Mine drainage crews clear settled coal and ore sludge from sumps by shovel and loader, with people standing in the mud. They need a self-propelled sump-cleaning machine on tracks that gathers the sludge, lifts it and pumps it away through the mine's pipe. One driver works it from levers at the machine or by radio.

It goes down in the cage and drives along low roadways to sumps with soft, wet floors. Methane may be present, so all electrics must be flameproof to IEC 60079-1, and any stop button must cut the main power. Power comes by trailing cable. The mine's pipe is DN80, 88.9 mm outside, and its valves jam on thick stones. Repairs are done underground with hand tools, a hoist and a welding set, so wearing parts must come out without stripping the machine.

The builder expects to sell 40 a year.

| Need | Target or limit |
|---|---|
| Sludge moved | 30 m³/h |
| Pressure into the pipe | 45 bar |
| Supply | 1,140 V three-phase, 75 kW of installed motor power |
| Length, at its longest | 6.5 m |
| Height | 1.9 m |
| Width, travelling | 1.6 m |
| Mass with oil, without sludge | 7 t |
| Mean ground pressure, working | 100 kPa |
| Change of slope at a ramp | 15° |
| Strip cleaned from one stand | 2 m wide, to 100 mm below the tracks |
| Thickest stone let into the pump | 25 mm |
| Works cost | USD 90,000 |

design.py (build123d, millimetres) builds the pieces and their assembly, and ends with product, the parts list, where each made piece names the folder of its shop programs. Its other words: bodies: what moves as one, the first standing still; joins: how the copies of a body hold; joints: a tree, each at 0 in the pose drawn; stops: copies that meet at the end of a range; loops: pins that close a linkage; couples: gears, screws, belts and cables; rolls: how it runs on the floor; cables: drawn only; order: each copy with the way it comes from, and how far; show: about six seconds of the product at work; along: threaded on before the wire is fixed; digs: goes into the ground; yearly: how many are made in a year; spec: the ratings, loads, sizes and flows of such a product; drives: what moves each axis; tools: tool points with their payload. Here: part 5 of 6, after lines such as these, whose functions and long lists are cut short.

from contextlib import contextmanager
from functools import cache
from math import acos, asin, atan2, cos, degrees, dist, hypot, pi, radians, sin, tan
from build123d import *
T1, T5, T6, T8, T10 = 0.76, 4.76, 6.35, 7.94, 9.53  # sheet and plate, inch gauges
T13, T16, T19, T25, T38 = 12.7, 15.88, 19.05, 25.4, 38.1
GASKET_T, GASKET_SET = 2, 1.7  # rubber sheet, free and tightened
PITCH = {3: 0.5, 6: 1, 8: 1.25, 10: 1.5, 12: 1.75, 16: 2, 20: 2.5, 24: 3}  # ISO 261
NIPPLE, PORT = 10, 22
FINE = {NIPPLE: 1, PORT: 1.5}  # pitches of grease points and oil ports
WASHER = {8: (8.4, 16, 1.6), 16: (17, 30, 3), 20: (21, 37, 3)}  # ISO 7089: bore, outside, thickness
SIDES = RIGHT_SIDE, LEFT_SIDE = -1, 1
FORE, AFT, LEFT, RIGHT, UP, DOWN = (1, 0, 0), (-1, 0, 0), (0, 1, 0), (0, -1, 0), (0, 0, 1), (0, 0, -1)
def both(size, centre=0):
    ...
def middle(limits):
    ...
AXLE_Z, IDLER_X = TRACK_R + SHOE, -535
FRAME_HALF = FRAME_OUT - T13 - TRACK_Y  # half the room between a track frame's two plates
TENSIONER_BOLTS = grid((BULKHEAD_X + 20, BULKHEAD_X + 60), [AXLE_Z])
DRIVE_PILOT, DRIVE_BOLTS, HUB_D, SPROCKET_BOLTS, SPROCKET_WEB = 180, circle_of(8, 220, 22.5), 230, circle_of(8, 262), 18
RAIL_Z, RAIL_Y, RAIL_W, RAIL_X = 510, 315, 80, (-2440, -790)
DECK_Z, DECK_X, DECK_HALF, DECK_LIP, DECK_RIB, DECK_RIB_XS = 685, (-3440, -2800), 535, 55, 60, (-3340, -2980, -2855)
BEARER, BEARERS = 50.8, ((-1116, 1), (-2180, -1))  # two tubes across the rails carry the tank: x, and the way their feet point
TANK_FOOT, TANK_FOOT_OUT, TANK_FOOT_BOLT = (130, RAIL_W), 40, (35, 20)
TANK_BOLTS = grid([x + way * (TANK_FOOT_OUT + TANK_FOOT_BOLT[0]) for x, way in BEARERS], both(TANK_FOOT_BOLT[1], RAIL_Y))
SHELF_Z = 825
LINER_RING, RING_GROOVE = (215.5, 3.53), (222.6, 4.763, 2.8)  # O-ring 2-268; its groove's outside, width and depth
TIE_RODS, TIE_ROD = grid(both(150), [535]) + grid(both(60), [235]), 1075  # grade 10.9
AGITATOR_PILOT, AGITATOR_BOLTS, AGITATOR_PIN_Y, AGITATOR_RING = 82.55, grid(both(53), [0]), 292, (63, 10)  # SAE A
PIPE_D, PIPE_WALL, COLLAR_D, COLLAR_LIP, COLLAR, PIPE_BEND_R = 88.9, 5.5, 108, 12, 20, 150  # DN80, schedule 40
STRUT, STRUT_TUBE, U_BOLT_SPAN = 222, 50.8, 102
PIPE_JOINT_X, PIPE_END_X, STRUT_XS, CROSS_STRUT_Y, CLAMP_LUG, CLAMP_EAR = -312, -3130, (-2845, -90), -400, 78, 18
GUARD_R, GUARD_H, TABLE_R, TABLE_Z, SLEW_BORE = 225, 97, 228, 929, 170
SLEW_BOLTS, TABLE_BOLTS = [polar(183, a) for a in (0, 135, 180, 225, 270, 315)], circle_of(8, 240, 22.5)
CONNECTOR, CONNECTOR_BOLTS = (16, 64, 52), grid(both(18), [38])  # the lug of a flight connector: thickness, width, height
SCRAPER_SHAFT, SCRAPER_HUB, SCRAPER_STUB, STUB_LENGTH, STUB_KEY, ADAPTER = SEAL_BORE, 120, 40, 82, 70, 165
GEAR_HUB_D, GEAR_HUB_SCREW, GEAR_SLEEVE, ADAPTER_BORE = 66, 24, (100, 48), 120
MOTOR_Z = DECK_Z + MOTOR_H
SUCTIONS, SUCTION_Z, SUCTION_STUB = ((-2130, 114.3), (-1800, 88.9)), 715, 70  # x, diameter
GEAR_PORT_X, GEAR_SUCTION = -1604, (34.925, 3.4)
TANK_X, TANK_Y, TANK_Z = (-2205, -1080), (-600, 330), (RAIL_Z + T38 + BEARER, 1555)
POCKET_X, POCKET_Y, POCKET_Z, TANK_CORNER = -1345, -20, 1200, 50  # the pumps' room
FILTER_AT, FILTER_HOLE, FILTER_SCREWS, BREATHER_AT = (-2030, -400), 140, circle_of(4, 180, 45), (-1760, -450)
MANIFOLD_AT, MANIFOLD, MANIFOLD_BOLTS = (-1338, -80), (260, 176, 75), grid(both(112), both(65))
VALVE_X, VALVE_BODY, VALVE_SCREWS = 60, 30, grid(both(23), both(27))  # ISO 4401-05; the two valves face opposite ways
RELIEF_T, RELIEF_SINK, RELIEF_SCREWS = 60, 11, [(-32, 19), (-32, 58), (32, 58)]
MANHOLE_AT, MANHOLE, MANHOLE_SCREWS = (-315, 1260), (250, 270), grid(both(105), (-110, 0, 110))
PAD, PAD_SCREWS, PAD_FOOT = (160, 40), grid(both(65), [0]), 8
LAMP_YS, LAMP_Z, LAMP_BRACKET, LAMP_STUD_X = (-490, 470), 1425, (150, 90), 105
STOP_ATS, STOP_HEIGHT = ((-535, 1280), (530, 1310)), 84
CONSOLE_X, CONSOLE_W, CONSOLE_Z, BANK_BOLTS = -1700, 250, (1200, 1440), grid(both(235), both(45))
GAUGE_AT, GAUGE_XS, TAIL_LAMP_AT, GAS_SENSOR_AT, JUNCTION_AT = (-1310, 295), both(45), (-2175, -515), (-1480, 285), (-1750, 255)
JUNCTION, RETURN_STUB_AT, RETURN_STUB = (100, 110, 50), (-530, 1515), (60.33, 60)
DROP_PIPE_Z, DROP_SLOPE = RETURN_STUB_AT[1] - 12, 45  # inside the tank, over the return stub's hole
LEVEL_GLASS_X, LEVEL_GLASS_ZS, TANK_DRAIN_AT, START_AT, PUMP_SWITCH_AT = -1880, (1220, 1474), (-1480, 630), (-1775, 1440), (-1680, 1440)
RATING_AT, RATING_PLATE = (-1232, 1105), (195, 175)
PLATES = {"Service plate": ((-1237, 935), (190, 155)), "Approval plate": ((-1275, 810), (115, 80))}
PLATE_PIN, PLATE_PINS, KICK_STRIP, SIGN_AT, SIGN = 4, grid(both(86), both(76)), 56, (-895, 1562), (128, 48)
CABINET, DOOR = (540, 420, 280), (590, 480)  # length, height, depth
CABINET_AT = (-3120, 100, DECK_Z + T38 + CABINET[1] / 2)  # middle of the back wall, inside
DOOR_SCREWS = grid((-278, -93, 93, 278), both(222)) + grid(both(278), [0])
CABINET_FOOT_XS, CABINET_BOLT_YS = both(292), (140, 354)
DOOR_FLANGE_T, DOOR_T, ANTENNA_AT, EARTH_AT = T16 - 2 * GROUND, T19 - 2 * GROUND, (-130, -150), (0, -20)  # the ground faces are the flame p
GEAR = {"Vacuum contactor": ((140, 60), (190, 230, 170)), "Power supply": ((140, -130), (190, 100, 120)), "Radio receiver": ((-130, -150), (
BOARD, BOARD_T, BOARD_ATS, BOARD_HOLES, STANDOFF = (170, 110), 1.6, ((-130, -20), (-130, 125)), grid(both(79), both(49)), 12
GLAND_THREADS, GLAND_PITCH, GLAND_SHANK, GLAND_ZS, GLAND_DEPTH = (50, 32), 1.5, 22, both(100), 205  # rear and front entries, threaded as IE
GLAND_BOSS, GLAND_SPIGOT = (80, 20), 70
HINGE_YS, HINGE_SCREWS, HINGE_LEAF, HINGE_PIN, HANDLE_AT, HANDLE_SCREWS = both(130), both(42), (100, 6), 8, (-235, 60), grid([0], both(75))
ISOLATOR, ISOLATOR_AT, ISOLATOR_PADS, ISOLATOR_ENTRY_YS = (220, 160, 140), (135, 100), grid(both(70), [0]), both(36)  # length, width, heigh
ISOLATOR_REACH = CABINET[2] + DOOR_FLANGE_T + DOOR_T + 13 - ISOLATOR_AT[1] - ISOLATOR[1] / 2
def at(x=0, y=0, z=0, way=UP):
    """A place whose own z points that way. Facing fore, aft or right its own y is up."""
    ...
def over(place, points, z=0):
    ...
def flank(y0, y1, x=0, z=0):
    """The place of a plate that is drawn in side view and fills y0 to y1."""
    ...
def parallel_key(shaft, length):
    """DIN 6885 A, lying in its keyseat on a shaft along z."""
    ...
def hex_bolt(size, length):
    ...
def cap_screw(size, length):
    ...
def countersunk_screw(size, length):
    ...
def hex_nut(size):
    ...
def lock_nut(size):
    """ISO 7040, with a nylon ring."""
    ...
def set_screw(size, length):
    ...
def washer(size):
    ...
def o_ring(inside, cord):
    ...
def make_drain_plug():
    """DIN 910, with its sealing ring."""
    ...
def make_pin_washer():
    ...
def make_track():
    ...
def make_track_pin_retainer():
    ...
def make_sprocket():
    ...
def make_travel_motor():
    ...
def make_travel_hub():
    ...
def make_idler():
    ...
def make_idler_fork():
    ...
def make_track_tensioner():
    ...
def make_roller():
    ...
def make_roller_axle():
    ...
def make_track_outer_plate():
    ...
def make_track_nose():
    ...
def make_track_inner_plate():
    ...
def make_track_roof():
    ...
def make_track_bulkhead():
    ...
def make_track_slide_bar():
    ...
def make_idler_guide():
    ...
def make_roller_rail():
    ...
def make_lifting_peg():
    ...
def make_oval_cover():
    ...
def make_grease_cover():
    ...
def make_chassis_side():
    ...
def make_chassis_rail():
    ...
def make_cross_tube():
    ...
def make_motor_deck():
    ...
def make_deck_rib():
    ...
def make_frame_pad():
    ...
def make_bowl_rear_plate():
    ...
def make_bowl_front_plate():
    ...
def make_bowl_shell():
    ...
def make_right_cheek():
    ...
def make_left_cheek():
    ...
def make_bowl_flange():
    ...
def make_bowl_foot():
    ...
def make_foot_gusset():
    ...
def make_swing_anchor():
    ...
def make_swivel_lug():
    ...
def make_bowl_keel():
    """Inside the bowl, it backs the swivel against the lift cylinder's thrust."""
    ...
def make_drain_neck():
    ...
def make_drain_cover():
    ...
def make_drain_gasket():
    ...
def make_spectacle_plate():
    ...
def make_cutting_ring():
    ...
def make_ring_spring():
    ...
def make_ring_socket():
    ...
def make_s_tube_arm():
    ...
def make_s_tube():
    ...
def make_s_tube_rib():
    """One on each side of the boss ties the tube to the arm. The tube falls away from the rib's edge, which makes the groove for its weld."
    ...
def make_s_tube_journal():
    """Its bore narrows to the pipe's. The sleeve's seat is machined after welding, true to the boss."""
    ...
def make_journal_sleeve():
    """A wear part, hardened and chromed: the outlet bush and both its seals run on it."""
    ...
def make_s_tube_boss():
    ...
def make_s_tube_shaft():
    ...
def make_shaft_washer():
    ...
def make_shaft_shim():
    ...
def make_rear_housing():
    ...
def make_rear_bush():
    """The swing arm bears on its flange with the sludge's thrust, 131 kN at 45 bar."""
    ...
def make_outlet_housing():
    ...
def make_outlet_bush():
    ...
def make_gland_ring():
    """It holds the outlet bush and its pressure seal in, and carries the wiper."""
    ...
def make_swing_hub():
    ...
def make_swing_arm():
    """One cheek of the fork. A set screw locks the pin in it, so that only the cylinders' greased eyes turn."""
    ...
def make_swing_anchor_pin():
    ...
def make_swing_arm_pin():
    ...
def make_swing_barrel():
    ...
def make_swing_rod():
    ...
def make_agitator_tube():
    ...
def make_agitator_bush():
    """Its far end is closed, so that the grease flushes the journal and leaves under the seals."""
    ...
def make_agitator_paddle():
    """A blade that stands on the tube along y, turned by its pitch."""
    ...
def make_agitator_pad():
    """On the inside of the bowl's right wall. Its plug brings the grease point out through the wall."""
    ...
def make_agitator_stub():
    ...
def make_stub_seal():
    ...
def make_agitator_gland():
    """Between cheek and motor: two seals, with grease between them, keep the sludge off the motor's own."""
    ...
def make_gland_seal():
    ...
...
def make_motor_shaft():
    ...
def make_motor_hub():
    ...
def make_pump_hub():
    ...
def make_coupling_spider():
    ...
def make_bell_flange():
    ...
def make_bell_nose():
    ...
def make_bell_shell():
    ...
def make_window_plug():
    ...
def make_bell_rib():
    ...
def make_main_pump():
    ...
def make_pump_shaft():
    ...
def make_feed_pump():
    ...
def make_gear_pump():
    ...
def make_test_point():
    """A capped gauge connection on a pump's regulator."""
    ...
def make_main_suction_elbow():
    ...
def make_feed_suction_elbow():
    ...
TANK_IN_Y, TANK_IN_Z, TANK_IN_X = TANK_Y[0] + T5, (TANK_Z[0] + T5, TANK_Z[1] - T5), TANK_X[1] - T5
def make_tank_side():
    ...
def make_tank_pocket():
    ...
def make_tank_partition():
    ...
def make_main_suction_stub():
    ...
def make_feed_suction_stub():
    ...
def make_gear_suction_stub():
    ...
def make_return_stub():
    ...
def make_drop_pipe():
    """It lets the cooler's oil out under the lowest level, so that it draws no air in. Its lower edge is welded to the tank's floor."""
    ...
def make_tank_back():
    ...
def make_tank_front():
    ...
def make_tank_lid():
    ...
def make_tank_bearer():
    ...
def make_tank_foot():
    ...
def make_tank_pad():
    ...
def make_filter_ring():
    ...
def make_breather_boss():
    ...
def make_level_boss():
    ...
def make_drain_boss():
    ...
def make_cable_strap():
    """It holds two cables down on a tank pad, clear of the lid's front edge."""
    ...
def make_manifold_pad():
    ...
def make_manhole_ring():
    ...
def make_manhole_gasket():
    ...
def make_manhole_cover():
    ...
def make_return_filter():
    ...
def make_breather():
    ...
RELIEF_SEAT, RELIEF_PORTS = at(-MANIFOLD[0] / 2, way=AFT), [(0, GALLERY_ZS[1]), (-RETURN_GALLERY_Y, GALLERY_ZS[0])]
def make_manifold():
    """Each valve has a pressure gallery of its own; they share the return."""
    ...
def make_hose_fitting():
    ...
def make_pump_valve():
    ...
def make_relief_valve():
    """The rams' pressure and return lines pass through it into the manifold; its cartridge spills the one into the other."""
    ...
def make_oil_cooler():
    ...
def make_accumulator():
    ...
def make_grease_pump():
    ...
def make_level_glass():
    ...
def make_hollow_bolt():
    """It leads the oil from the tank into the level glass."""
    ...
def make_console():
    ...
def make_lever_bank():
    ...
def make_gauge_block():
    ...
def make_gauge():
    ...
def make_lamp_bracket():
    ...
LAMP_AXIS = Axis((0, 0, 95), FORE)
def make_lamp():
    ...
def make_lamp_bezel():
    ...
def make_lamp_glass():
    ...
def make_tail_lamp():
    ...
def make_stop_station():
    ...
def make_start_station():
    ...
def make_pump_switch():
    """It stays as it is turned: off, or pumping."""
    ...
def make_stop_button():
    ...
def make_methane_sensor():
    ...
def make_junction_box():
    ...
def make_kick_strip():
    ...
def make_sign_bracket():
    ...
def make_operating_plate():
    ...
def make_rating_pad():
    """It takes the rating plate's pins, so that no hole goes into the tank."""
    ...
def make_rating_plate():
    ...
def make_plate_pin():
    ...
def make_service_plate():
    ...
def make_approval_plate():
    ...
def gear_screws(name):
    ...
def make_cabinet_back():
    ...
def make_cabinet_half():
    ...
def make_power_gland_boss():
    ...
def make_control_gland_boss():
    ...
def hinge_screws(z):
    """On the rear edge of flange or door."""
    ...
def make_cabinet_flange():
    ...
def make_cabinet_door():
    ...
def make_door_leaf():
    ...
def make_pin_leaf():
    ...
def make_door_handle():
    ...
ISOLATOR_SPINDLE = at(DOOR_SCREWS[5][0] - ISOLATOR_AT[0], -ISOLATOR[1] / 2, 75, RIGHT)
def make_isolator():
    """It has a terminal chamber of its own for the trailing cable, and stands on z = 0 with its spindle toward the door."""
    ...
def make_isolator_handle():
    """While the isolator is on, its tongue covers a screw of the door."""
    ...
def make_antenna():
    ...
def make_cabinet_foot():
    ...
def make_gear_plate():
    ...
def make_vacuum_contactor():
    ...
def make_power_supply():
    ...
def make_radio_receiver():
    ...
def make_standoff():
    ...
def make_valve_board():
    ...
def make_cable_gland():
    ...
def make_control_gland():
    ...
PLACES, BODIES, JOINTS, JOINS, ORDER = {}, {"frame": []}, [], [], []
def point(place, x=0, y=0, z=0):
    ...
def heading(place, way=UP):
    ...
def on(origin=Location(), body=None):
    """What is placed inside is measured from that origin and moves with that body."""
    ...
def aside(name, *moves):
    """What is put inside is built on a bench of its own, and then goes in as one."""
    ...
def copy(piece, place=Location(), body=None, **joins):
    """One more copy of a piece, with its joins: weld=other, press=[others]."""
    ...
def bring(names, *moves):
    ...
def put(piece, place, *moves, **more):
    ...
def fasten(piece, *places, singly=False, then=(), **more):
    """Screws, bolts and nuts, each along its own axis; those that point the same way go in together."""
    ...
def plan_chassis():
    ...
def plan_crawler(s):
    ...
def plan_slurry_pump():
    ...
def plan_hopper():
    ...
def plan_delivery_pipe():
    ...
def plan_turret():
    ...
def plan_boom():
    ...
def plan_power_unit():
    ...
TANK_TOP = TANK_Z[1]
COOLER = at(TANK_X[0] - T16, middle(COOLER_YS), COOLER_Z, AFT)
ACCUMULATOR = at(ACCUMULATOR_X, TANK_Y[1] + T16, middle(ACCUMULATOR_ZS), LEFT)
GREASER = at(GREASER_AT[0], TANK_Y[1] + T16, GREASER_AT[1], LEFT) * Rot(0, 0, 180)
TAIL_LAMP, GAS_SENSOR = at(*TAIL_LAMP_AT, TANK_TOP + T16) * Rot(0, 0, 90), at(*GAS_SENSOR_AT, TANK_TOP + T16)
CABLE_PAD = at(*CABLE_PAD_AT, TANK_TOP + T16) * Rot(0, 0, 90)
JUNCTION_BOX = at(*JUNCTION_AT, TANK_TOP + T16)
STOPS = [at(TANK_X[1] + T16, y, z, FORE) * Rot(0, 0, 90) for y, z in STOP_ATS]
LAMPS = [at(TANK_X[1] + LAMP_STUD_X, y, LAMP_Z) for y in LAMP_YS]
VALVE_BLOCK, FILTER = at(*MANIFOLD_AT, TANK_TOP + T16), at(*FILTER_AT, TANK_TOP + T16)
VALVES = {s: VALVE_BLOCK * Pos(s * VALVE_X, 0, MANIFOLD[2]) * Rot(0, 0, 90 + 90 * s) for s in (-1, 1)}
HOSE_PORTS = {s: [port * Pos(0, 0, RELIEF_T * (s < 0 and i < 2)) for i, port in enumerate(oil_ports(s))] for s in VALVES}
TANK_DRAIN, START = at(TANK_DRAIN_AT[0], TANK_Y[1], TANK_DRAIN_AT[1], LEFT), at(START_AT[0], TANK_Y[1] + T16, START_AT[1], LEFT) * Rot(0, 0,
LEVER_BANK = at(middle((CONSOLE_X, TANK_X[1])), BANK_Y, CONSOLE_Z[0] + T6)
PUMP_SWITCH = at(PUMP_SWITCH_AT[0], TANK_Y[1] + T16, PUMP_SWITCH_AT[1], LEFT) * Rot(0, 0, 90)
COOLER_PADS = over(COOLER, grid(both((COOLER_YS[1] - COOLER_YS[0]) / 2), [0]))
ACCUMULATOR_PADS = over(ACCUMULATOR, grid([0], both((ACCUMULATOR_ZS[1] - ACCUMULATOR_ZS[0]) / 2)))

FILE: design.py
def plan_tank():
    manhole, rating = at(TANK_X[1], *MANHOLE_AT, FORE), at(RATING_AT[0], TANK_Y[0], RATING_AT[1], RIGHT)
    with aside("oil tank", UP, 45, LEFT, 1300):
        front = put("Tank front", at(0, TANK_Y[1], 0, RIGHT))
        partition = put("Tank partition", flank(POCKET_Y, POCKET_Y + T5), AFT, 200, weld=front)
        back = put("Tank back", at(z=TANK_IN_Z[0]), LEFT, 400, weld=[front, partition])
        pocket = put("Tank pocket", at(0, POCKET_Y, 0, RIGHT), RIGHT, 600, weld=[front, partition])
        put("Drop pipe", at(TANK_X[0] + T5, RETURN_STUB_AT[0], DROP_PIPE_Z, FORE) * Rot(DROP_SLOPE, 0, 0), RIGHT, 120, weld=pocket)
        lid = put("Tank lid", at(z=TANK_IN_Z[1]), UP, 100, weld=[front, back, pocket])
        side = put("Tank side", flank(TANK_Y[0], TANK_IN_Y), RIGHT, 100, weld=[front, pocket, lid])
        for name, (x, _) in zip(("Main", "Feed"), SUCTIONS):
            put(f"{name} suction stub", at(x, POCKET_Y + 10, SUCTION_Z, RIGHT), RIGHT, 100, weld=partition)
        put("Gear suction stub", at(GEAR_PORT_X, POCKET_Y + 10, MOTOR_Z, RIGHT), RIGHT, 100, weld=partition)
        put("Return stub", at(TANK_X[0], *RETURN_STUB_AT, AFT), AFT, 50, weld=pocket)
        for x, way in BEARERS:
            bearer = put("Tank bearer", at(x, RAIL_Y + RAIL_W / 2, TANK_Z[0] - BEARER / 2, RIGHT), DOWN, 50, weld=front)
            for s in SIDES:
                put("Tank foot", at(x + way * TANK_FOOT_OUT, s * RAIL_Y, RAIL_Z) * Rot(0, 0, 90 - 90 * way), DOWN, 50, weld=bearer)
        console = put("Console", at(0, TANK_Y[1] + CONSOLE_W, 0, RIGHT), LEFT, 100, weld=back)
        put("Kick strip", at(middle((POCKET_X, TANK_X[1])), TANK_Y[0], TANK_Z[0] + KICK_STRIP / 2 + 3, RIGHT), RIGHT, 50, weld=side)
        rating_pad = put("Rating pad", rating, RIGHT, 50, weld=side)
        bracket = put("Sign bracket", flank(TANK_Y[1] - T10, TANK_Y[1]), FORE, 50, weld=front)
        put("Manhole ring", manhole, FORE, 50, weld=front)
        for piece, (x, y) in (("Filter ring", FILTER_AT), ("Breather boss", BREATHER_AT), ("Manifold pad", MANIFOLD_AT)):
            put(piece, at(x, y, TANK_TOP), UP, 50, weld=lid)
        for z in LEVEL_GLASS_ZS:
            put("Level boss", at(LEVEL_GLASS_X, TANK_Y[1], z, LEFT), LEFT, 50, weld=back)
        put("Drain boss", TANK_DRAIN, LEFT, 50, weld=back)
        put("Gauge block", at(*GAUGE_AT, TANK_TOP, FORE), UP, 50, weld=lid)
        for wall, pads in ((pocket, COOLER_PADS), (back, [*ACCUMULATOR_PADS, GREASER, START, PUMP_SWITCH]), (lid, [TAIL_LAMP, GAS_SENSOR, JUNCTION_BOX, CABLE_PAD]), (front, STOPS[:1]), (console, STOPS[1:])):
            for pad in pads:
                put("Tank pad", pad * Pos(0, 0, -T16), heading(pad), 50, weld=wall)
        for wall, y in zip((front, console), LAMP_YS):
            put("Lamp bracket", at(TANK_X[1] + LAMP_BRACKET[0] / 2, y, LAMP_Z - T10), FORE, 50, weld=wall)
    fasten("Bolt M16x55", *(at(x, s * y, RAIL_Z + T38) for x, y in TANK_BOLTS for s in SIDES))
    put("Manhole gasket", manhole * Pos(0, 0, T16), FORE, 50)
    put("Manhole cover", manhole * Pos(0, 0, T16 + GASKET_SET), FORE, 50)
    fasten("Bolt M10x20", *over(manhole, MANHOLE_SCREWS, T16 + GASKET_SET + T6))
    put("Return filter", FILTER, UP, 320)
    fasten("Screw M10x25", *over(FILTER, FILTER_SCREWS, 10))
    put("Breather", at(*BREATHER_AT, TANK_TOP + T16), UP, 50)
    put("Manifold", VALVE_BLOCK, UP, 50)
    fasten("Screw M12x90", *over(VALVE_BLOCK, MANIFOLD_BOLTS, MANIFOLD[2]))
    put("Relief valve", VALVE_BLOCK * RELIEF_SEAT, AFT, 30)
    fasten("Screw M10x65", *over(VALVE_BLOCK * RELIEF_SEAT, RELIEF_SCREWS, RELIEF_T - RELIEF_SINK))
    for s, valve in VALVES.items():
        for port in HOSE_PORTS[s]:
            put("Hose fitting", VALVE_BLOCK * port, heading(port), 25)
        put("Pump valve", valve, UP, 50)
        fasten("Screw M6x40", *over(valve, VALVE_SCREWS, VALVE_BODY))
    for x in GAUGE_XS:
        put("Gauge", at(GAUGE_AT[0] + x, GAUGE_AT[1], TANK_TOP + T38), UP, 30)
    put("Drain plug", TANK_DRAIN * Pos(0, 0, T16), LEFT, 30)
    put("Lever bank", LEVER_BANK, UP, 150)
    fasten("Screw M10x30", *over(LEVER_BANK, BANK_BOLTS, 12))
    fasten("Locknut M10", *over(LEVER_BANK * at(z=-T6, way=DOWN), BANK_BOLTS))
    put("Level glass", at(LEVEL_GLASS_X, TANK_Y[1] + T16, middle(LEVEL_GLASS_ZS), LEFT), LEFT, 50)
    bring([copy("Hollow bolt", at(LEVEL_GLASS_X, TANK_Y[1] + T16 + 20, z, LEFT)) for z in LEVEL_GLASS_ZS], LEFT, 40)
    for piece, place, pads in (("Oil cooler", COOLER, COOLER_PADS), ("Accumulator", ACCUMULATOR, ACCUMULATOR_PADS), ("Grease pump", GREASER, [GREASER]), ("Start station", START, [START]), ("Pump switch", PUMP_SWITCH, [PUMP_SWITCH]),
                               ("Tail lamp", TAIL_LAMP, [TAIL_LAMP]), ("Methane sensor", GAS_SENSOR, [GAS_SENSOR]), ("Junction box", JUNCTION_BOX, [JUNCTION_BOX])):
        put(piece, place, heading(place), 50)
        fasten("Screw M10x20", *(screw for pad in pads for screw in over(pad, PAD_SCREWS, PAD_FOOT)), singly=True)
    for place in STOPS:
        bring([copy("Stop station", place), copy("Stop button", place * Pos(0, 0, STOP_HEIGHT))], FORE, 50)
        fasten("Screw M10x20", *over(place, PAD_SCREWS, PAD_FOOT))
    for place in LAMPS:
        bring([copy("Lamp", place), copy("Lamp bezel", place), copy("Lamp glass", place * at(75, 0, LAMP_AXIS.position.Z, FORE))], UP, 50)
        fasten("Nut M12", place * at(z=-T10, way=DOWN))
    put("Cable strap", CABLE_PAD, UP, 50)
    fasten("Screw M10x30", *over(CABLE_PAD, PAD_SCREWS, T16))
    for piece, ((x, z), _) in PLATES.items():
        put(piece, at(x, TANK_Y[0], z, RIGHT), RIGHT, 20, glue=side)  # bonded, so that no hole goes into the tank
    put("Rating plate", rating * Pos(0, 0, T5), RIGHT, 20)
    bring([copy("Plate pin", place, press=rating_pad) for place in over(rating, PLATE_PINS, T5 + T1)], RIGHT, 20)
    put("Operating plate", at(SIGN_AT[0], TANK_Y[1] - T10, SIGN_AT[1], RIGHT), RIGHT, 20, glue=bracket)


CONTROL_BOX = Location(Plane(CABINET_AT, AFT, LEFT))
GLANDS = [Rot(0, 0, turn) * at(CABINET[0] / 2 + GLAND_BOSS[1], y, GLAND_DEPTH, FORE) for turn in (0, 180) for y in GLAND_ZS]
ISOLATOR_SEAT = at(ISOLATOR_AT[0], CABINET[1] / 2 + T16, ISOLATOR_AT[1], LEFT)


def plan_control_box():
    door, pads = at(z=CABINET[2] + DOOR_FLANGE_T), [place * Rot(0, 0, 90) for place in over(ISOLATOR_SEAT, ISOLATOR_PADS)]
    with aside("control box", UP, 200), on(CONTROL_BOX):
        with aside("control box weldment"):
            back = put("Cabinet back", at(z=-T16))
            put("Gear plate", at(), UP, 50, weld=back)
            halves = [put("Cabinet half", at(), UP, 50, weld=back)]
            halves.append(put("Cabinet half", Rot(0, 0, 180), UP, 350, weld=[back, *halves]))
            put("Cabinet flange", at(z=CABINET[2]), UP, 50, weld=halves)
            for y in CABINET_BOLT_YS:
                put("Cabinet foot", at(0, -CABINET[1] / 2, y - CABINET_AT[1], RIGHT), RIGHT, 50, weld=halves)
            for i, gland in enumerate(GLANDS):
                put(("Power gland boss", "Control gland boss")[i // 2], gland * Pos(0, 0, -GLAND_BOSS[1]), heading(gland), 40, weld=halves[i // 2])
            for pad in pads:
                put("Tank pad", pad * Pos(0, 0, -T16), LEFT, 50, weld=halves[0])
        for i, gland in enumerate(GLANDS):
            put(("Cable gland", "Control gland")[i // 2], gland, heading(gland), 40)
        for i in range(2):  # the earth wires' lugs lie between them
            put("Washer M8", at(*EARTH_AT, T10 + i * WASHER[8][2]), UP, 20)
        fasten("Screw M8x12 earth stud", at(*EARTH_AT, T10 + 2 * WASHER[8][2]))
        for piece, ((x, y), _) in GEAR.items():
            put(piece, at(x, y, T10), UP, 320)
            fasten("Screw M6x12 with nylon patch", *over(at(z=T10 + 4), gear_screws(piece)))
        for x, y in BOARD_ATS:
            bring([copy("Standoff", place) for place in over(at(x, y, T10), BOARD_HOLES)], UP, 20)
            put("Valve board", at(x, y, T10 + STANDOFF), UP, 300)
            fasten("Screw M3x6", *over(at(x, y, T10 + STANDOFF), BOARD_HOLES, BOARD_T))
        put("Cabinet door", door, UP, 50)
        fasten("Screw M10x35", *over(door, DOOR_SCREWS, DOOR_T))
        put("Antenna", door * Pos(*ANTENNA_AT, DOOR_T), UP, 30)
        for y in HINGE_YS:
            bring([copy(leaf, door * Pos(DOOR[0] / 2, y)) for leaf in ("Pin leaf", "Door leaf")], FORE, 40)
        fasten("Screw M6x14", *(door * place * Pos(0, 0, HINGE_LEAF[1]) for z in both(8) for place in hinge_screws(z)))
        put("Door handle", door * Pos(*HANDLE_AT, DOOR_T), UP, 30)
        fasten("Screw M6x14", *over(door * Pos(*HANDLE_AT, DOOR_T), HANDLE_SCREWS, T6))
        bring([copy("Isolator", ISOLATOR_SEAT), copy("Isolator handle", ISOLATOR_SEAT * ISOLATOR_SPINDLE * Pos(0, 0, ISOLATOR_REACH))], LEFT, 100)
        fasten("Screw M10x20", *(screw for pad in pads for screw in over(pad, PAD_SCREWS, PAD_FOOT)), singly=True)
    for x, way in zip(CABINET_FOOT_XS, (AFT, FORE)):
        fasten("Bolt M12x65", *(at(CABINET_AT[0] + x, y, DECK_Z + T38) for y in CABINET_BOLT_YS), then=(way, 80))
        fasten("Locknut M12", *(at(CABINET_AT[0] + x, y, DECK_Z - T10, DOWN) for y in CABINET_BOLT_YS), singly=True, then=(DOWN, 60, way, 100))


plan_chassis()
plan_crawler(RIGHT_SIDE)
plan_crawler(LEFT_SIDE)
plan_slurry_pump()
plan_power_unit()
plan_control_box()
plan_tank()
plan_hopper()
plan_turret()
plan_boom()
plan_delivery_pipe()


def copies(piece, shape):
    return [place * shape for place in PLACES[piece]]


if __name__ == "__main__":
    assembly = Compound(children=[
        *copies("Chassis side", make_chassis_side()),  # Chassis side
        *copies("Cross tube", make_cross_tube()),  # Cross tube
        *copies("Deck rib", make_deck_rib()),  # Deck rib
        *copies("Chassis rail", make_chassis_rail()),  # Chassis rail
        *copies("Frame pad", make_frame_pad()),  # Frame pad
        *copies("Motor deck", make_motor_deck()),  # Motor deck
        *copies("Chassis strut", make_chassis_strut()),  # Chassis strut
        *copies("Pipe saddle", make_pipe_saddle()),  # Pipe saddle
        *copies("Track inner plate", make_track_inner_plate()),  # Track inner plate
        *copies("Track roof", make_track_roof()),  # Track roof
        *copies("Track bulkhead", make_track_bulkhead()),  # Track bulkhead
        *copies("Track slide bar", make_track_slide_bar()),  # Track slide bar
        *copies("Roller rail", make_roller_rail()),  # Roller rail
        *copies("Idler guide", make_idler_guide()),  # Idler guide
        *copies("Track outer plate", make_track_outer_plate()),  # Track outer plate
        *copies("Track nose", make_track_nose()),  # Track nose
        *copies("Drain boss", make_drain_boss()),  # Drain boss
        *copies("Lifting peg", make_lifting_peg()),  # Lifting peg
        *copies("Track tensioner", make_track_tensioner()),  # Track tensioner
        *copies("Idler fork", make_idler_fork()),  # Idler fork
        *copies("Idler", make_idler()),  # Idler
        *copies("Roller axle", make_roller_axle()),  # Roller axle
        *copies("Roller", make_roller()),  # Roller
        *copies("Travel motor", make_travel_motor()),  # Travel motor
        *copies("Travel hub", make_travel_hub()),  # Travel hub
        *copies("Sprocket", make_sprocket()),  # Sprocket
        *copies("Drain plug", make_drain_plug()),  # Drain plug
        *copies("Oval cover", make_oval_cover()),  # Oval cover
        *copies("Grease cover", make_grease_cover()),  # Grease cover
        *copies("Track", make_track()),  # Track
        *copies("Track pin retainer", make_track_pin_retainer()),  # Track pin retainer
        *copies("Bowl rear plate", make_bowl_rear_plate()),  # Bowl rear plate
        *copies("Bowl shell", make_bowl_shell()),  # Bowl shell
        *copies("Agitator pad", make_agitator_pad()),  # Agitator pad
        *copies("Drain neck", make_drain_neck()),  # Drain neck
        *copies("Bowl front plate", make_bowl_front_plate()),  # Bowl front plate
        *copies("Right cheek", make_right_cheek()),  # Right cheek
        *copies("Left cheek", make_left_cheek()),  # Left cheek
        *copies("Foot gusset", make_foot_gusset()),  # Foot gusset
        *copies("Bowl flange", make_bowl_flange()),  # Bowl flange
        *copies("Bowl foot", make_bowl_foot()),  # Bowl foot
        *copies("Swing anchor", make_swing_anchor()),  # Swing anchor
        *copies("Swivel lug", make_swivel_lug()),  # Swivel lug
        *copies("Bowl keel", make_bowl_keel()),  # Bowl keel
        *copies("Cheek strut", make_cheek_strut()),  # Cheek strut
        *copies("Strut end", make_strut_end()),  # Strut end
        *copies("Pipe strut", make_pipe_strut()),  # Pipe strut
        *copies("Drain gasket", make_drain_gasket()),  # Drain gasket
        *copies("Drain cover", make_drain_cover()),  # Drain cover
        *copies("Spectacle plate", make_spectacle_plate()),  # Spectacle plate
        *copies("S-tube arm", make_s_tube_arm()),  # S-tube arm
        *copies("S-tube rib", make_s_tube_rib()),  # S-tube rib
        *copies("S-tube", make_s_tube()),  # S-tube
        *copies("S-tube journal", make_s_tube_journal()),  # S-tube journal
        *copies("S-tube boss", make_s_tube_boss()),  # S-tube boss
        *copies("Ring socket", make_ring_socket()),  # Ring socket
        *copies("Journal sleeve", make_journal_sleeve()),  # Journal sleeve
        *copies("Ring spring", make_ring_spring()),  # Ring spring
        *copies("Cutting ring", make_cutting_ring()),  # Cutting ring
        *copies("S-tube shaft", make_s_tube_shaft()),  # S-tube shaft
        *copies("Shaft washer", make_shaft_washer()),  # Shaft washer
        *copies("Outlet housing", make_outlet_housing()),  # Outlet housing
        *copies("Pipe collar", make_pipe_collar()),  # Pipe collar
        *copies("Journal seal", make_journal_seal()),  # Journal seal
        *copies("Outlet bush", make_outlet_bush()),  # Outlet bush
        *copies("Gland ring", make_gland_ring()),  # Gland ring
        *copies("Journal wiper", make_journal_wiper()),  # Journal wiper
        *copies("Grease nipple", make_grease_nipple()),  # Grease nipple
        *copies("Rear housing", make_rear_housing()),  # Rear housing
        *copies("Rear bush", make_rear_bush()),  # Rear bush
        *copies("Shaft seal", make_shaft_seal()),  # Shaft seal
        *copies("Swing hub", make_swing_hub()),  # Swing hub
        *copies("Swing arm", make_swing_arm()),  # Swing arm
        *copies("Shaft shim", make_shaft_shim()),  # Shaft shim
        *copies("Agitator tube", make_agitator_tube()),  # Agitator tube
        *copies("Agitator paddle", make_agitator_paddle()),  # Agitator paddle
        *copies("Agitator bush", make_agitator_bush()),  # Agitator bush
        *copies("Stub seal", make_stub_seal()),  # Stub seal
        *copies("Agitator stub", make_agitator_stub()),  # Agitator stub
        *copies("Agitator gland", make_agitator_gland()),  # Agitator gland
        *copies("Gland seal", make_gland_seal()),  # Gland seal
        *copies("Agitator motor", make_agitator_motor()),  # Agitator motor
        *copies("Agitator motor shaft", make_agitator_motor_shaft()),  # Agitator motor shaft
        *copies("Tie rod", make_tie_rod()),  # Tie rod
        *copies("Material cylinder", make_material_cylinder()),  # Material cylinder
        *copies("Water box rear", make_water_box_rear()),  # Water box rear
        *copies("Water box trough", make_water_box_trough()),  # Water box trough
        *copies("Water box front", make_water_box_front()),  # Water box front
        *copies("Water box cheek", make_water_box_cheek()),  # Water box cheek
        *copies("Water box foot", make_water_box_foot()),  # Water box foot
        *copies("Ram barrel", make_ram_barrel()),  # Ram barrel
        *copies("Ram rod", make_ram_rod()),  # Ram rod
        *copies("Rod collar", make_rod_collar()),  # Rod collar
        *copies("Spacer pipe", make_spacer_pipe()),  # Spacer pipe
        *copies("Spacer collar", make_spacer_collar()),  # Spacer collar
        *copies("Clamp half", make_clamp_half()),  # Clamp half
        *copies("Piston stem", make_piston_stem()),  # Piston stem
        *copies("Piston body", make_piston_body()),  # Piston body
        *copies("Piston cup", make_piston_cup()),  # Piston cup
        *copies("Piston plate", make_piston_plate()),  # Piston plate
        *copies("Water box lid", make_water_box_lid()),  # Water box lid

        *copies("Filler plug", make_filler_plug()),  # Filler plug
        *copies("Swing barrel", make_swing_barrel()),  # Swing barrel
        *copies("Swing rod", make_swing_rod()),  # Swing rod
        *copies("Swing anchor pin", make_swing_anchor_pin()),  # Swing anchor pin
        *copies("Pin washer", make_pin_washer()),  # Pin washer
        *copies("Swing arm pin", make_swing_arm_pin()),  # Swing arm pin
        *copies("Motor shaft", make_motor_shaft()),  # Motor shaft
        *copies("Motor", make_motor()),  # Motor
        *copies("Motor nameplate", make_motor_nameplate()),  # Motor nameplate
        *copies("Rotation plate", make_rotation_plate()),  # Rotation plate
        *copies("Motor hub", make_motor_hub()),  # Motor hub
        *copies("Coupling spider", make_coupling_spider()),  # Coupling spider
        *copies("Bell flange", make_bell_flange()),  # Bell flange
        *copies("Bell shell", make_bell_shell()),  # Bell shell
        *copies("Bell rib", make_bell_rib()),  # Bell rib
        *copies("Bell nose", make_bell_nose()),  # Bell nose
        *copies("Window plug", make_window_plug()),  # Window plug
        *copies("Pump shaft", make_pump_shaft()),  # Pump shaft
        *copies("Main suction elbow", make_main_suction_elbow()),  # Main suction elbow
        *copies("Feed suction elbow", make_feed_suction_elbow()),  # Feed suction elbow
        *copies("Main pump", make_main_pump()),  # Main pump
        *copies("Feed pump", make_feed_pump()),  # Feed pump
        *copies("Gear pump", make_gear_pump()),  # Gear pump
        *copies("Test point", make_test_point()),  # Test point
        *copies("Pump hub", make_pump_hub()),  # Pump hub
        *copies("Cabinet back", make_cabinet_back()),  # Cabinet back
        *copies("Gear plate", make_gear_plate()),  # Gear plate
        *copies("Cabinet half", make_cabinet_half()),  # Cabinet half
        *copies("Cabinet flange", make_cabinet_flange()),  # Cabinet flange
        *copies("Cabinet foot", make_cabinet_foot()),  # Cabinet foot
        *copies("Power gland boss", make_power_gland_boss()),  # Power gland boss
        *copies("Control gland boss", make_control_gland_boss()),  # Control gland boss
        *copies("Tank pad", make_tank_pad()),  # Tank pad
        *copies("Cable gland", make_cable_gland()),  # Cable gland
        *copies("Control gland", make_control_gland()),  # Control gland
        *copies("Vacuum contactor", make_vacuum_contactor()),  # Vacuum contactor
        *copies("Power supply", make_power_supply()),  # Power supply
        *copies("Radio receiver", make_radio_receiver()),  # Radio receiver
        *copies("Standoff", make_standoff()),  # Standoff
        *copies("Valve board", make_valve_board()),  # Valve board
        *copies("Cabinet door", make_cabinet_door()),  # Cabinet door
        *copies("Antenna", make_antenna()),  # Antenna
        *copies("Pin leaf", make_pin_leaf()),  # Pin leaf
        *copies("Door leaf", make_door_leaf()),  # Door leaf
        *copies("Door handle", make_door_handle()),  # Door handle
        *copies("Isolator", make_isolator()),  # Isolator
        *copies("Isolator handle", make_isolator_handle()),  # Isolator handle
        *copies("Tank front", make_tank_front()),  # Tank front
        *copies("Tank partition", make_tank_partition()),  # Tank partition
        *copies("Tank back", make_tank_back()),  # Tank back
        *copies("Tank pocket", make_tank_pocket()),  # Tank pocket
        *copies("Tank lid", make_tank_lid()),  # Tank lid
        *copies("Tank side", make_tank_side()),  # Tank side
        *copies("Main suction stub", make_main_suction_stub()),  # Main suction stub
        *copies("Feed suction stub", make_feed_suction_stub()),  # Feed suction stub
        *copies("Gear suction stub", make_gear_suction_stub()),  # Gear suction stub
        *copies("Return stub", make_return_stub()),  # Return stub
        *copies("Drop pipe", make_drop_pipe()),  # Drop pipe
        *copies("Tank bearer", make_tank_bearer()),  # Tank bearer
        *copies("Tank foot", make_tank_foot()),  # Tank foot
        *copies("Console", make_console()),  # Console
        *copies("Kick strip", make_kick_strip()),  # Kick strip
        *copies("Rating pad", make_rating_pad()),  # Rating pad
        *copies("Sign bracket", make_sign_bracket()),  # Sign bracket
        *copies("Manhole ring", make_manhole_ring()),  # Manhole ring
        *copies("Filter ring", make_filter_ring()),  # Filter ring
        *copies("Breather boss", make_breather_boss()),  # Breather boss
        *copies("Manifold pad", make_manifold_pad()),  # Manifold pad
        *copies("Level boss", make_level_boss()),  # Level boss
        *copies("Gauge block", make_gauge_block()),  # Gauge block
        *copies("Lamp bracket", make_lamp_bracket()),  # Lamp bracket
        *copies("Manhole gasket", make_manhole_gasket()),  # Manhole gasket
        *copies("Manhole cover", make_manhole_cover()),  # Manhole cover
        *copies("Return filter", make_return_filter()),  # Return filter
        *copies("Breather", make_breather()),  # Breather
        *copies("Manifold", make_manifold()),  # Manifold
        *copies("Relief valve", make_relief_valve()),  # Relief valve
        *copies("Hose fitting", make_hose_fitting()),  # Hose fitting
        *copies("Pump valve", make_pump_valve()),  # Pump valve
        *copies("Gauge", make_gauge()),  # Gauge
        *copies("Lever bank", make_lever_bank()),  # Lever bank
        *copies("Level glass", make_level_glass()),  # Level glass
        *copies("Hollow bolt", make_hollow_bolt()),  # Hollow bolt
        *copies("Oil cooler", make_oil_cooler()),  # Oil cooler
        *copies("Accumulator", make_accumulator()),  # Accumulator
        *copies("Grease pump", make_grease_pump()),  # Grease pump
        *copies("Start station", make_start_station()),  # Start station
        *copies("Pump switch", make_pump_switch()),  # Pump switch
        *copies("Tail lamp", make_tail_lamp()),  # Tail lamp
        *copies("Methane sensor", make_methane_sensor()),  # Methane sensor
        *copies("Junction box", make_junction_box()),  # Junction box
        *copies("Stop station", make_stop_station()),  # Stop station
        *copies("Stop button", make_stop_button()),  # Stop button
        *copies("Lamp", make_lamp()),  # Lamp
        *copies("Lamp bezel", make_lamp_bezel()),  # Lamp bezel
        *copies("Lamp glass", make_lamp_glass()),  # Lamp glass
        *copies("Cable strap", make_cable_strap()),  # Cable strap
        *copies("Service plate", make_service_plate()),  # Service plate
        *copies("Approval plate", make_approval_plate()),  # Approval plate
        *copies("Rating plate", make_rating_plate()),  # Rating plate
        *copies("Plate pin", make_plate_pin()),  # Plate pin
        *copies("Operating plate", make_operating_plate()),  # Operating plate
        *copies("Grate", make_grate()),  # Grate
        *copies("Hopper flange", make_hopper_flange()),  # Hopper flange
        *copies("Hopper back", make_hopper_back()),  # Hopper back
        *copies("Hopper right side", make_hopper_right_side()),  # Hopper right side
        *copies("Hopper side rim", make_hopper_side_rim()),  # Hopper side rim
        *copies("Hopper left side", make_hopper_left_side()),  # Hopper left side
        *copies("Hopper back rim", make_hopper_back_rim()),  # Hopper back rim
        *copies("Swivel block", make_swivel_block()),  # Swivel block
        *copies("Swivel cheek", make_swivel_cheek()),  # Swivel cheek
        *copies("King pin", make_king_pin()),  # King pin
        *copies("Shelf", make_shelf()),  # Shelf
        *copies("Slew guard", make_slew_guard()),  # Slew guard
        *copies("Slew stop", make_slew_stop()),  # Slew stop
        *copies("Slew housing", make_slew_housing()),  # Slew housing
        *copies("Slew motor", make_slew_motor()),  # Slew motor
        *copies("Slew ring", make_slew_ring()),  # Slew ring
        *copies("Turntable", make_turntable()),  # Turntable
        *copies("Boom lug", make_boom_lug()),  # Boom lug
        *copies("Boom side", make_boom_side()),  # Boom side
        *copies("Boom root", make_boom_root()),  # Boom root
        *copies("Right boom root", make_right_boom_root()),  # Right boom root
        *copies("Trough floor", make_trough_floor()),  # Trough floor
        *copies("Chute", make_chute()),  # Chute
        *copies("Pivot tube", make_pivot_tube()),  # Pivot tube
        *copies("Cross stay", make_cross_stay()),  # Cross stay
        *copies("Lift pad", make_lift_pad()),  # Lift pad
        *copies("Shroud", make_shroud()),  # Shroud
        *copies("Return guide", make_return_guide()),  # Return guide
        *copies("Lift lug", make_lift_lug()),  # Lift lug
        *copies("Shroud gusset", make_shroud_gusset()),  # Shroud gusset
        *copies("Head end plate", make_head_end_plate()),  # Head end plate
        *copies("Take-up lug", make_take_up_lug()),  # Take-up lug
        *copies("Take-up gusset", make_take_up_gusset()),  # Take-up gusset
        *copies("Pivot bush", make_pivot_bush()),  # Pivot bush
        *copies("Scraper hub", make_scraper_hub()),  # Scraper hub
        *copies("Chain rim", make_chain_rim()),  # Chain rim
        *copies("Chain wheel", make_chain_wheel()),  # Chain wheel
        *copies("Scraper shaft", make_scraper_shaft()),  # Scraper shaft
        *copies("Key 18x100", parallel_key(SCRAPER_SHAFT, 100)),  # Key 18x100
        *copies("Key 12x70", parallel_key(SCRAPER_STUB, 70)),  # Key 12x70
        *copies("Take-up slide", make_take_up_slide()),  # Take-up slide
        *copies("Take-up block", make_take_up_block()),  # Take-up block
        *copies("Top housing", make_top_housing()),  # Top housing
        *copies("Bearing seal", make_bearing_seal()),  # Bearing seal
        *copies("Bearing outer ring", make_bearing_outer_ring()),  # Bearing outer ring
        *copies("Bearing inner ring", make_bearing_inner_ring()),  # Bearing inner ring
        *copies("Top cover", make_top_cover()),  # Top cover
        *copies("Coupling hub", make_coupling_hub()),  # Coupling hub
        *copies("Motor adapter", make_motor_adapter()),  # Motor adapter
        *copies("Coupling sleeve", make_coupling_sleeve()),  # Coupling sleeve
        *copies("Scraper motor", make_scraper_motor()),  # Scraper motor
        *copies("Scraper motor shaft", make_scraper_motor_shaft()),  # Scraper motor shaft
        *copies("Spiral tube", make_spiral_tube()),  # Spiral tube
        *copies("Left hand flight", make_left_hand_flight()),  # Left hand flight
        *copies("Right hand flight", make_right_hand_flight()),  # Right hand flight
        *copies("Spiral stub", make_spiral_stub()),  # Spiral stub
        *copies("Foot housing", make_foot_housing()),  # Foot housing
        *copies("Mud seal", make_mud_seal()),  # Mud seal
        *copies("Cover gasket", make_cover_gasket()),  # Cover gasket
        *copies("Foot cover", make_foot_cover()),  # Foot cover
        *copies("Scraper chain", make_scraper_chain()),  # Scraper chain
        *copies("Scraper flight", make_scraper_flight()),  # Scraper flight
        *copies("Hood", make_hood()),  # Hood
        *copies("Hood cheek", make_hood_cheek()),  # Hood cheek
        *copies("Boom pin", make_boom_pin()),  # Boom pin
        *copies("Lift barrel", make_lift_barrel()),  # Lift barrel
        *copies("Lift rod", make_lift_rod()),  # Lift rod
        *copies("Lift foot pin", make_lift_foot_pin()),  # Lift foot pin
        *copies("Lift rod pin", make_lift_rod_pin()),  # Lift rod pin
        *copies("Pipe hanger", make_pipe_hanger()),  # Pipe hanger
        *copies("Pipe gasket", make_pipe_gasket()),  # Pipe gasket
        *copies("Pipe bend", make_pipe_bend()),  # Pipe bend
        *copies("Cross pipe", make_cross_pipe()),  # Cross pipe
        *copies("Short pipe", make_short_pipe()),  # Short pipe
        *copies("Long pipe", make_long_pipe()),  # Long pipe
        *copies("U-bolt", make_u_bolt()),  # U-bolt
        *copies("Bolt M10x20", hex_bolt(10, 20)),  # Bolt M10x20
        *copies("Bolt M12x20 with thread lock", hex_bolt(12, 20)),  # Bolt M12x20 with thread lock
        *copies("Bolt M12x25", hex_bolt(12, 25)),  # Bolt M12x25
        *copies("Bolt M12x25 with thread lock", hex_bolt(12, 25)),  # Bolt M12x25 with thread lock
        *copies("Bolt M12x35", hex_bolt(12, 35)),  # Bolt M12x35
        *copies("Bolt M12x65", hex_bolt(12, 65)),  # Bolt M12x65
        *copies("Bolt M12x80", hex_bolt(12, 80)),  # Bolt M12x80
        *copies("Bolt M12x110", hex_bolt(12, 110)),  # Bolt M12x110
        *copies("Bolt M16x35", hex_bolt(16, 35)),  # Bolt M16x35
        *copies("Bolt M16x40", hex_bolt(16, 40)),  # Bolt M16x40
        *copies("Bolt M16x45", hex_bolt(16, 45)),  # Bolt M16x45
        *copies("Bolt M16x55", hex_bolt(16, 55)),  # Bolt M16x55
        *copies("Bolt M16x60", hex_bolt(16, 60)),  # Bolt M16x60
        *copies("Bolt M20x55", hex_bolt(20, 55)),  # Bolt M20x55
        *copies("Bolt M20x70 with thread lock", hex_bolt(20, 70)),  # Bolt M20x70 with thread lock
        *copies("Bolt M20x140 with thread lock", hex_bolt(20, 140)),  # Bolt M20x140 with thread lock
        *copies("Bolt M20x200", hex_bolt(20, 200)),  # Bolt M20x200
        *copies("Bolt M24x60 with thread lock", hex_bolt(24, 60)),  # Bolt M24x60 with thread lock
        *copies("Countersunk M16x45 with thread lock", countersunk_screw(16, 45)),  # Countersunk M16x45 with thread lock
        *copies("Locknut M10", lock_nut(10)),  # Locknut M10
        *copies("Locknut M12", lock_nut(12)),  # Locknut M12
        *copies("Nut M12", hex_nut(12)),  # Nut M12
        *copies("Nut M16", hex_nut(16)),  # Nut M16
        *copies("Nut M16 blackened", hex_nut(16)),  # Nut M16 blackened
        *copies("Nut M20", hex_nut(20)),  # Nut M20
        *copies("O-ring 63x10", o_ring(*AGITATOR_RING)),  # O-ring 63x10
        *copies("O-ring 215.5x3.53", o_ring(*LINER_RING)),  # O-ring 215.5x3.53
        *copies("Screw M3x6", cap_screw(3, 6)),  # Screw M3x6
        *copies("Screw M6x12 with nylon patch", cap_screw(6, 12)),  # Screw M6x12 with nylon patch
        *copies("Screw M6x14", cap_screw(6, 14)),  # Screw M6x14
        *copies("Screw M6x25 with thread lock", cap_screw(6, 25)),  # Screw M6x25 with thread lock
        *copies("Screw M6x40", cap_screw(6, 40)),  # Screw M6x40
        *copies("Screw M8x12 earth stud", cap_screw(8, 12)),  # Screw M8x12 earth stud
        *copies("Screw M8x16", cap_screw(8, 16)),  # Screw M8x16
        *copies("Screw M8x25", cap_screw(8, 25)),  # Screw M8x25
        *copies("Screw M8x25 with thread lock", cap_screw(8, 25)),  # Screw M8x25 with thread lock
        *copies("Screw M10x16", cap_screw(10, 16)),  # Screw M10x16
        *copies("Screw M10x20", cap_screw(10, 20)),  # Screw M10x20
        *copies("Screw M10x25", cap_screw(10, 25)),  # Screw M10x25
        *copies("Screw M10x30", cap_screw(10, 30)),  # Screw M10x30
        *copies("Screw M10x35", cap_screw(10, 35)),  # Screw M10x35
        *copies("Screw M10x65", cap_screw(10, 65)),  # Screw M10x65
        *copies("Screw M10x180", cap_screw(10, 180)),  # Screw M10x180
        *copies("Screw M12x25", cap_screw(12, 25)),  # Screw M12x25
        *copies("Screw M12x35", cap_screw(12, 35)),  # Screw M12x35
        *copies("Screw M12x40", cap_screw(12, 40)),  # Screw M12x40
        *copies("Screw M12x55", cap_screw(12, 55)),  # Screw M12x55
        *copies("Screw M12x65", cap_screw(12, 65)),  # Screw M12x65
        *copies("Screw M12x90", cap_screw(12, 90)),  # Screw M12x90
        *copies("Screw M16x45", cap_screw(16, 45)),  # Screw M16x45
        *copies("Screw M16x70", cap_screw(16, 70)),  # Screw M16x70
        *copies("Screw M20x50", cap_screw(20, 50)),  # Screw M20x50
        *copies("Screw M20x50 with thread lock", cap_screw(20, 50)),  # Screw M20x50 with thread lock
        *copies("Setscrew M8x16 with thread lock", set_screw(8, 16)),  # Setscrew M8x16 with thread lock
        *copies("Setscrew M10x12 with thread lock", set_screw(10, 12)),  # Setscrew M10x12 with thread lock
        *copies("Washer M8", washer(8)),  # Washer M8
        *copies("Washer M16", washer(16)),  # Washer M16
        *copies("Washer M20", washer(20)),  # Washer M20
    ])

# ================================================================ the product
RED, BLUE, BLACK, GREY = "#d6452f paint", "#35478c paint", "black paint", "#6c7080 paint"
S355, S235, WEAR_PLATE, BRONZE, STEEL, IRON = "structural steel S355", "mild steel S235", "wear steel 450 HB", "phosphor bronze", "steel", "cast iron"
MADE = {
    (S355, RED): """Chassis side, Cross tube, Deck rib, Motor deck, Chassis rail, Frame pad, Chassis strut, Pipe strut, Cheek strut, Pipe saddle, Track inner plate, Track outer plate,
        Track roof, Track bulkhead, Track slide bar, Roller rail, Idler guide, Oval cover, Grease cover, Bowl rear plate, Bowl front plate, Right cheek, Left cheek, Bowl flange,
        Bowl foot, Bowl keel, Foot gusset, Swing anchor, Swivel lug, Agitator pad, Agitator gland, Drain neck, Drain cover, Outlet housing, Rear housing,
        Swing hub, Swing arm, Water box rear, Water box front, Water box cheek,
        Water box foot, Water box lid, Material cylinder, Hopper flange, Hopper side rim, Hopper back rim, Swivel block, Swivel cheek, Shelf, Slew stop, Turntable, Boom lug, Boom side, Chute,
        Pivot tube, Cross stay, Lift pad, Lift lug, Return guide, Shroud gusset, Head end plate, Take-up lug, Take-up slide, Take-up block, Top housing, Top cover, Foot housing,
        Foot cover, Motor adapter, Hood cheek, Bell flange, Bell rib, Bell nose, Tank side, Tank partition, Tank lid, Main suction stub, Feed suction stub, Gear suction stub, Return stub,
        Drop pipe, Tank bearer, Tank foot, Manhole ring,
        Manhole cover, Filter ring, Breather boss, Level boss, Drain boss, Manifold pad, Gauge block, Tank pad, Lamp bracket, Cabinet back, Gear plate, Cabinet flange, Cabinet foot, Cabinet door,
        Power gland boss, Control gland boss, Track nose, Strut end, Pipe hanger, Boom root, Right boom root, Take-up gusset, Kick strip, Sign bracket, Rating pad, Cable strap""",
    (S235, RED): "Bowl shell, Water box trough, Slew guard, Shroud, Hood, Bell shell, Tank front, Tank back, Tank pocket, Console, Cabinet half",
    (S235, RED, BLACK): "Hopper back, Hopper right side, Hopper left side",
    (S355, BLACK): """Grate, Agitator tube, Agitator paddle, S-tube arm, S-tube journal, S-tube boss, Ring socket, Pipe collar, Long pipe, Short pipe, Cross pipe, Spacer pipe, Spiral tube,
        Chain rim, Scraper hub, S-tube rib, Spacer collar""",
    (WEAR_PLATE, BLACK): "Chain wheel",
    (WEAR_PLATE, RED): "Trough floor",
    (S235, BLACK): "Left hand flight, Right hand flight",
    (WEAR_PLATE, "#c9c4cc paint"): "Scraper flight",
    (S355, "#2f46b4 paint"): "Lifting peg",
    ("steel C45", "#2f46b4 paint"): "Boom pin, Lift rod pin, Lift foot pin",
    ("steel C45", "zinc steel"): "King pin, Swing anchor pin, Swing arm pin",
    ("steel C45", "chrome"): "Journal sleeve, Agitator stub",
    (S355, "zinc steel"): "Pin washer, Shaft washer, Gland ring, Rod collar, Piston stem, Piston body, Piston plate",
    (S355, "blackened steel"): "Manifold",
    ("alloy steel 42CrMo4", "steel"): "S-tube shaft, Scraper shaft, Spiral stub, Spectacle plate, Cutting ring",
    ("cast steel", BLACK): "S-tube",
    (BRONZE, "bronze"): "Pivot bush, Rear bush, Outlet bush, Agitator bush",
    ("stainless steel 304", "stainless steel"): "Rating plate, Service plate, Shaft shim",
    ("brass C260", "brass"): "Approval plate, Operating plate",
    ("rubber NBR", "black rubber"): "Drain gasket, Cover gasket, Manhole gasket",
    ("FR4", "green plastic"): "Valve board",
}


def threads(size, depth, *places, male=False, pitch=None):
    """Threads of a bought piece that sink from their places."""
    return [{"male": male, "d": size, "pitch": pitch or PITCH[size], "from": point(place), "to": point(place, z=-depth)} for place in places]


BOUGHT = {  # what is ordered: piece (kg, material, finish, threads)
    "steel track chain, 56 links, 90 pitch, 230 shoes": {"Track": (215, STEEL, BLACK), "Track pin retainer": (0.007, STEEL, "zinc steel")},
    "track sprocket, 15 teeth, 90 pitch": {"Sprocket": (36, STEEL, BLACK)},
    "hydraulic travel motor with planetary gearbox 45:1 and spring brake": {
        "Travel motor": (34, IRON, BLACK, threads(12, 22.3, *over(at(z=-FRAME_HALF, way=DOWN), DRIVE_BOLTS))),
        "Travel hub": (30, STEEL, BLACK, threads(12, 22, *over(at(z=-SPROCKET_WEB), SPROCKET_BOLTS)))},
    "track idler with fork, grease tensioner and recoil spring": {
        "Idler": (42, STEEL, BLACK), "Idler fork": (10, STEEL, BLACK, threads(12, 28, at(z=FRAME_HALF - 0.3))),
        "Track tensioner": (24, STEEL, BLACK, threads(16, 30, *(at(x - IDLER_X, 0, -FRAME_HALF, DOWN) for x, _ in TENSIONER_BOLTS)))},
    "sealed track roller 110": {"Roller": (7.5, STEEL, BLACK), "Roller axle": (2.4, STEEL, BLACK)},
    "flameproof induction motor 75 kW 1140 V, 4 poles, IEC 280 B35": {
        "Motor": (640, IRON, BLUE), "Motor shaft": (10, STEEL, "steel"), "Motor nameplate": (0.04, "brass", "brass"), "Rotation plate": (0.02, "brass", "brass")},
    "jaw coupling 75/50 with polyurethane spider": {"Motor hub": (11, STEEL, "steel"), "Pump hub": (7, STEEL, "steel"), "Coupling spider": (0.3, "TPU", "red plastic")},
    "triple hydraulic pump 190 + 100 + 25 cm3, SAE D, with 55 kW main pump regulator that yields to the feed pump above 71 kW for the two, and suction elbows": {
        "Main pump": (102, IRON, GREY), "Feed pump": (58, IRON, GREY), "Gear pump": (7, "aluminium", "aluminium"), "Pump shaft": (2.3, STEEL, "steel"),
        "Main suction elbow": (5, STEEL, GREY), "Feed suction elbow": (3.5, STEEL, GREY), "Test point": (0.08, STEEL, "zinc steel")},
    "round head grooved pin 4 x 5, ISO 8746": {"Plate pin": (0.001, STEEL, "zinc steel")},
    "rubber plug 60": {"Filler plug": (0.06, "rubber NBR", "black rubber")},
    "rubber inspection plug 105": {"Window plug": (0.1, "rubber NBR", "black rubber")},
    "hydraulic cylinder 100/56 x 800 with flameproof proximity switch": {"Ram barrel": (37, STEEL, RED), "Ram rod": (30, STEEL, "chrome", threads(20, 45, at()))},
    "single-acting hydraulic cylinder 50/28 x 150 with bushed and greased eyes": {"Swing barrel": (3.4, STEEL, RED), "Swing rod": (1.9, STEEL, "chrome")},
    "hydraulic cylinder 80/45 x 480 with load-holding valve": {"Lift barrel": (14, STEEL, RED), "Lift rod": (10, STEEL, "chrome")},
    "orbital hydraulic motor 200 cm3, SAE A, with long cross-drilled shaft": {"Agitator motor": (7, IRON, BLACK), "Agitator motor shaft": (1, STEEL, "steel")},
    "orbital hydraulic motor 500 cm3, ISO 3019-2 flange": {"Scraper motor": (21, IRON, BLACK), "Scraper motor shaft": (1.3, STEEL, "steel")},
    "worm slew drive 61:1 with orbital hydraulic motor": {
        "Slew housing": (34, IRON, BLACK), "Slew motor": (7, IRON, BLACK), "Slew ring": (19, STEEL, BLACK, threads(16, 22, *over(at(z=TABLE_Z - SHELF_Z), TABLE_BOLTS)))},
    "spherical roller bearing 22210, 50 x 90 x 23": {"Bearing inner ring": (0.35, STEEL, "steel"), "Bearing outer ring": (0.26, STEEL, "steel")},
    "curved-tooth gear coupling 40/40, steel, 1250 N m": {
        "Coupling hub": (1.5, STEEL, "steel", threads(10, (GEAR_HUB_D - SCRAPER_STUB) / 2, at(0, GEAR_HUB_D / 2, GEAR_HUB_SCREW, LEFT))), "Coupling sleeve": (1.4, STEEL, "steel")},
    "cassette mud seal 60 x 80 x 13 NBR": {"Mud seal": (0.12, "rubber NBR", "black rubber")},
    "lip seal 35 x 47 x 7 NBR": {"Stub seal": (0.01, "rubber NBR", "black rubber")},
    "lip seal 32 x 47 x 7 NBR": {"Gland seal": (0.01, "rubber NBR", "black rubber")},
    "lip seal 60 x 80 x 10 NBR": {"Bearing seal": (0.04, "rubber NBR", "black rubber")},
    "lip seal 100 x 120 x 12 NBR": {"Shaft seal": (0.07, "rubber NBR", "black rubber")},
    "U-cup rod seal 120 x 135 x 12 NBR, 160 bar": {"Journal seal": (0.04, "rubber NBR", "black rubber")},
    "wiper 120 x 130 x 10 NBR": {"Journal wiper": (0.03, "rubber NBR", "black rubber")},
    "rubber thrust ring DN200 NBR": {"Ring spring": (0.1, "rubber NBR", "black rubber")},
    "polyurethane piston cup 8 inch": {"Piston cup": (1, "TPU", "#d9a441 plastic")},
    "round link mining chain 14 x 50, 90 links, 22 of them flight connectors": {
        "Scraper chain": (25, STEEL, "blackened steel", threads(12, CONNECTOR[0], *(place for seat in flight_seats() for place in over(seat, CONNECTOR_BOLTS))))},
    "weld bend DN80, 90 degrees, R150": {"Pipe bend": (2.7, S235, BLACK)},
    "forged pipe coupling DN80, one half": {"Clamp half": (1.1, STEEL, BLACK, threads(12, CLAMP_EAR - 1, at(-CLAMP_LUG, CLAMP_EAR, 0, LEFT)))},
    "gasket for pipe coupling DN80, NBR": {"Pipe gasket": (0.012, "rubber NBR", "black rubber")},
    "U-bolt M12 for DN80": {"U-bolt": (0.27, STEEL, "#d8c46a paint", threads(12, 40, *(at(x, -PIPE_D / 2 - 28, 0, RIGHT) for x in both(U_BOLT_SPAN / 2)), male=True))},
    "grease nipple M10x1": {"Grease nipple": (0.008, STEEL, "zinc steel", threads(NIPPLE, 5.5, at(), male=True, pitch=FINE[NIPPLE]))},
    "parallel key DIN 6885 A 18x11x100": {"Key 18x100": (0.15, STEEL, "steel")},
    "parallel key DIN 6885 A 12x8x70, hardened": {"Key 12x70": (0.05, STEEL, "steel")},
    "screw plug DIN 910 M22x1.5 with sealing ring": {"Drain plug": (0.08, STEEL, "zinc steel", threads(PORT, 14, at(), male=True, pitch=FINE[PORT]))},
    "hose fitting M22x1.5 with sealing ring, 400 bar": {"Hose fitting": (0.1, STEEL, "blackened steel", threads(PORT, 13, at(), male=True, pitch=FINE[PORT]))},
    "tank top return filter 400 l/min": {"Return filter": (5.5, "aluminium", RED)},
    "tank breather M24": {"Breather": (0.4, STEEL, BLACK, threads(24, 14, at(), male=True))},
    "flameproof solenoid directional valve 24 V 30 W, ISO 4401-05": {"Pump valve": (4.2, IRON, "#30303a paint")},
    "flange-on pressure relief valve P to T, 320 bar, 120 l/min, with its O-rings": {
        "Relief valve": (3.4, STEEL, "#30303a paint", threads(PORT, 16, *over(at(z=RELIEF_T), RELIEF_PORTS), pitch=FINE[PORT]))},
    "six-spool lever valve bank with flameproof solenoids 24 V 30 W": {"Lever bank": (42, IRON, "#30303a paint")},
    "pressure gauge 400 bar M12": {"Gauge": (0.2, "stainless steel 304", "stainless steel", threads(12, 10, at(), male=True))},
    "oil level glass 254, with its seals": {"Level glass": (0.3, "aluminium", "aluminium")},
    "hollow bolt M12x35 with sealing ring, for the level glass": {"Hollow bolt": (0.04, STEEL, "zinc steel", threads(12, 20, at(z=-15), male=True))},
    "shell and tube oil cooler 15 kW": {"Oil cooler": (11, STEEL, RED)},
    "bladder accumulator 2.5 l 330 bar with clamps, charging, relief and dump valves": {"Accumulator": (14, STEEL, RED)},
    "hydraulic grease pump 1 l": {"Grease pump": (5, "aluminium", RED)},
    "flameproof LED headlamp 24 V 18 W": {"Lamp": (3.5, "aluminium", RED, threads(12, 26, at(), male=True)), "Lamp bezel": (0.5, "aluminium", "aluminium"), "Lamp glass": (0.45, "glass", "clear")},
    "flameproof LED tail lamp 24 V 3 W": {"Tail lamp": (0.9, "aluminium", RED)},
    "flameproof emergency stop switch 24 V 5 A": {"Stop station": (1.3, IRON, RED), "Stop button": (0.1, "aluminium", "aluminium")},
    "flameproof start button 24 V 5 A": {"Start station": (1.3, IRON, RED)},
    "flameproof two-position switch 24 V 5 A": {"Pump switch": (1.3, IRON, RED)},
    "flameproof junction box 24 V, 24 terminals with fuses": {"Junction box": (2, IRON, "#30303a paint")},
    "flameproof methane sensor 24 V with relay": {"Methane sensor": (0.9, "stainless steel 304", "stainless steel")},
    "vacuum contactor 1140 V 80 A with overload relay and fuses": {"Vacuum contactor": (6, "bakelite", "black plastic")},
    "power supply 1140 V to 24 V 15 A with fuse": {"Power supply": (5, STEEL, "zinc steel")},
    "radio receiver 24 V with RS-485 and safety stop relay": {"Radio receiver": (0.4, "ABS", "grey plastic")},
    "flameproof antenna M22x1.5": {"Antenna": (0.2, "ABS", "black plastic", threads(PORT, DOOR_T, at(), male=True, pitch=FINE[PORT]))},
    "hexagon standoff M3 x 12, male and female": {"Standoff": (0.003, "brass", "brass", threads(3, 6, at(), male=True) + threads(3, 8, at(z=STANDOFF)))},
    "flameproof cable gland M50x1.5 with sealing washer": {"Cable gland": (0.5, "brass", "brass", threads(GLAND_THREADS[0], GLAND_SHANK, at(), male=True, pitch=GLAND_PITCH))},
    "flameproof cable gland M32x1.5 with sealing washer": {"Control gland": (0.25, "brass", "brass", threads(GLAND_THREADS[1], GLAND_SHANK, at(), male=True, pitch=GLAND_PITCH))},
    "flameproof isolator 1140 V 100 A with terminal chamber and door interlock": {"Isolator": (16, IRON, RED), "Isolator handle": (0.5, STEEL, BLACK)},
    "lift-off hinge 100, steel": {"Pin leaf": (0.14, STEEL, "zinc steel"), "Door leaf": (0.12, STEEL, "zinc steel")},
    "bow handle 150, steel": {"Door handle": (0.22, STEEL, "zinc steel")},
}
# Bolts and screws are grade 10.9 and tightened to torque; those that turn or swing are locked as well.
STANDARDS = {"Bolt": "ISO4017", "Screw": "ISO4762", "Countersunk": "ISO10642", "Setscrew": "ISO4026", "Nut": "ISO4032", "Locknut": "ISO7040", "Washer": "ISO7089", "O-ring": "ORING"}
FINISHES = {"Nut": "zinc steel", "Locknut": "zinc steel", "Washer": "zinc steel", "O-ring": "black rubber"}
PAINTED_OVER = "Screw M8x25", "Screw M10x16", "Screw M10x25", "Screw M12x25", "Bolt M10x20", "Bolt M20x200"
PIECES = {"Tie rod": {"bought": f"ROD M20x{TIE_ROD}"}}
for (material, *finishes), names in MADE.items():
    for name in map(str.strip, names.split(",")):
        PIECES[name] = {"folder": name.lower().replace(" ", "_").replace("-", "_"), "material": material, **dict(zip(("finish", "inside"), finishes))}
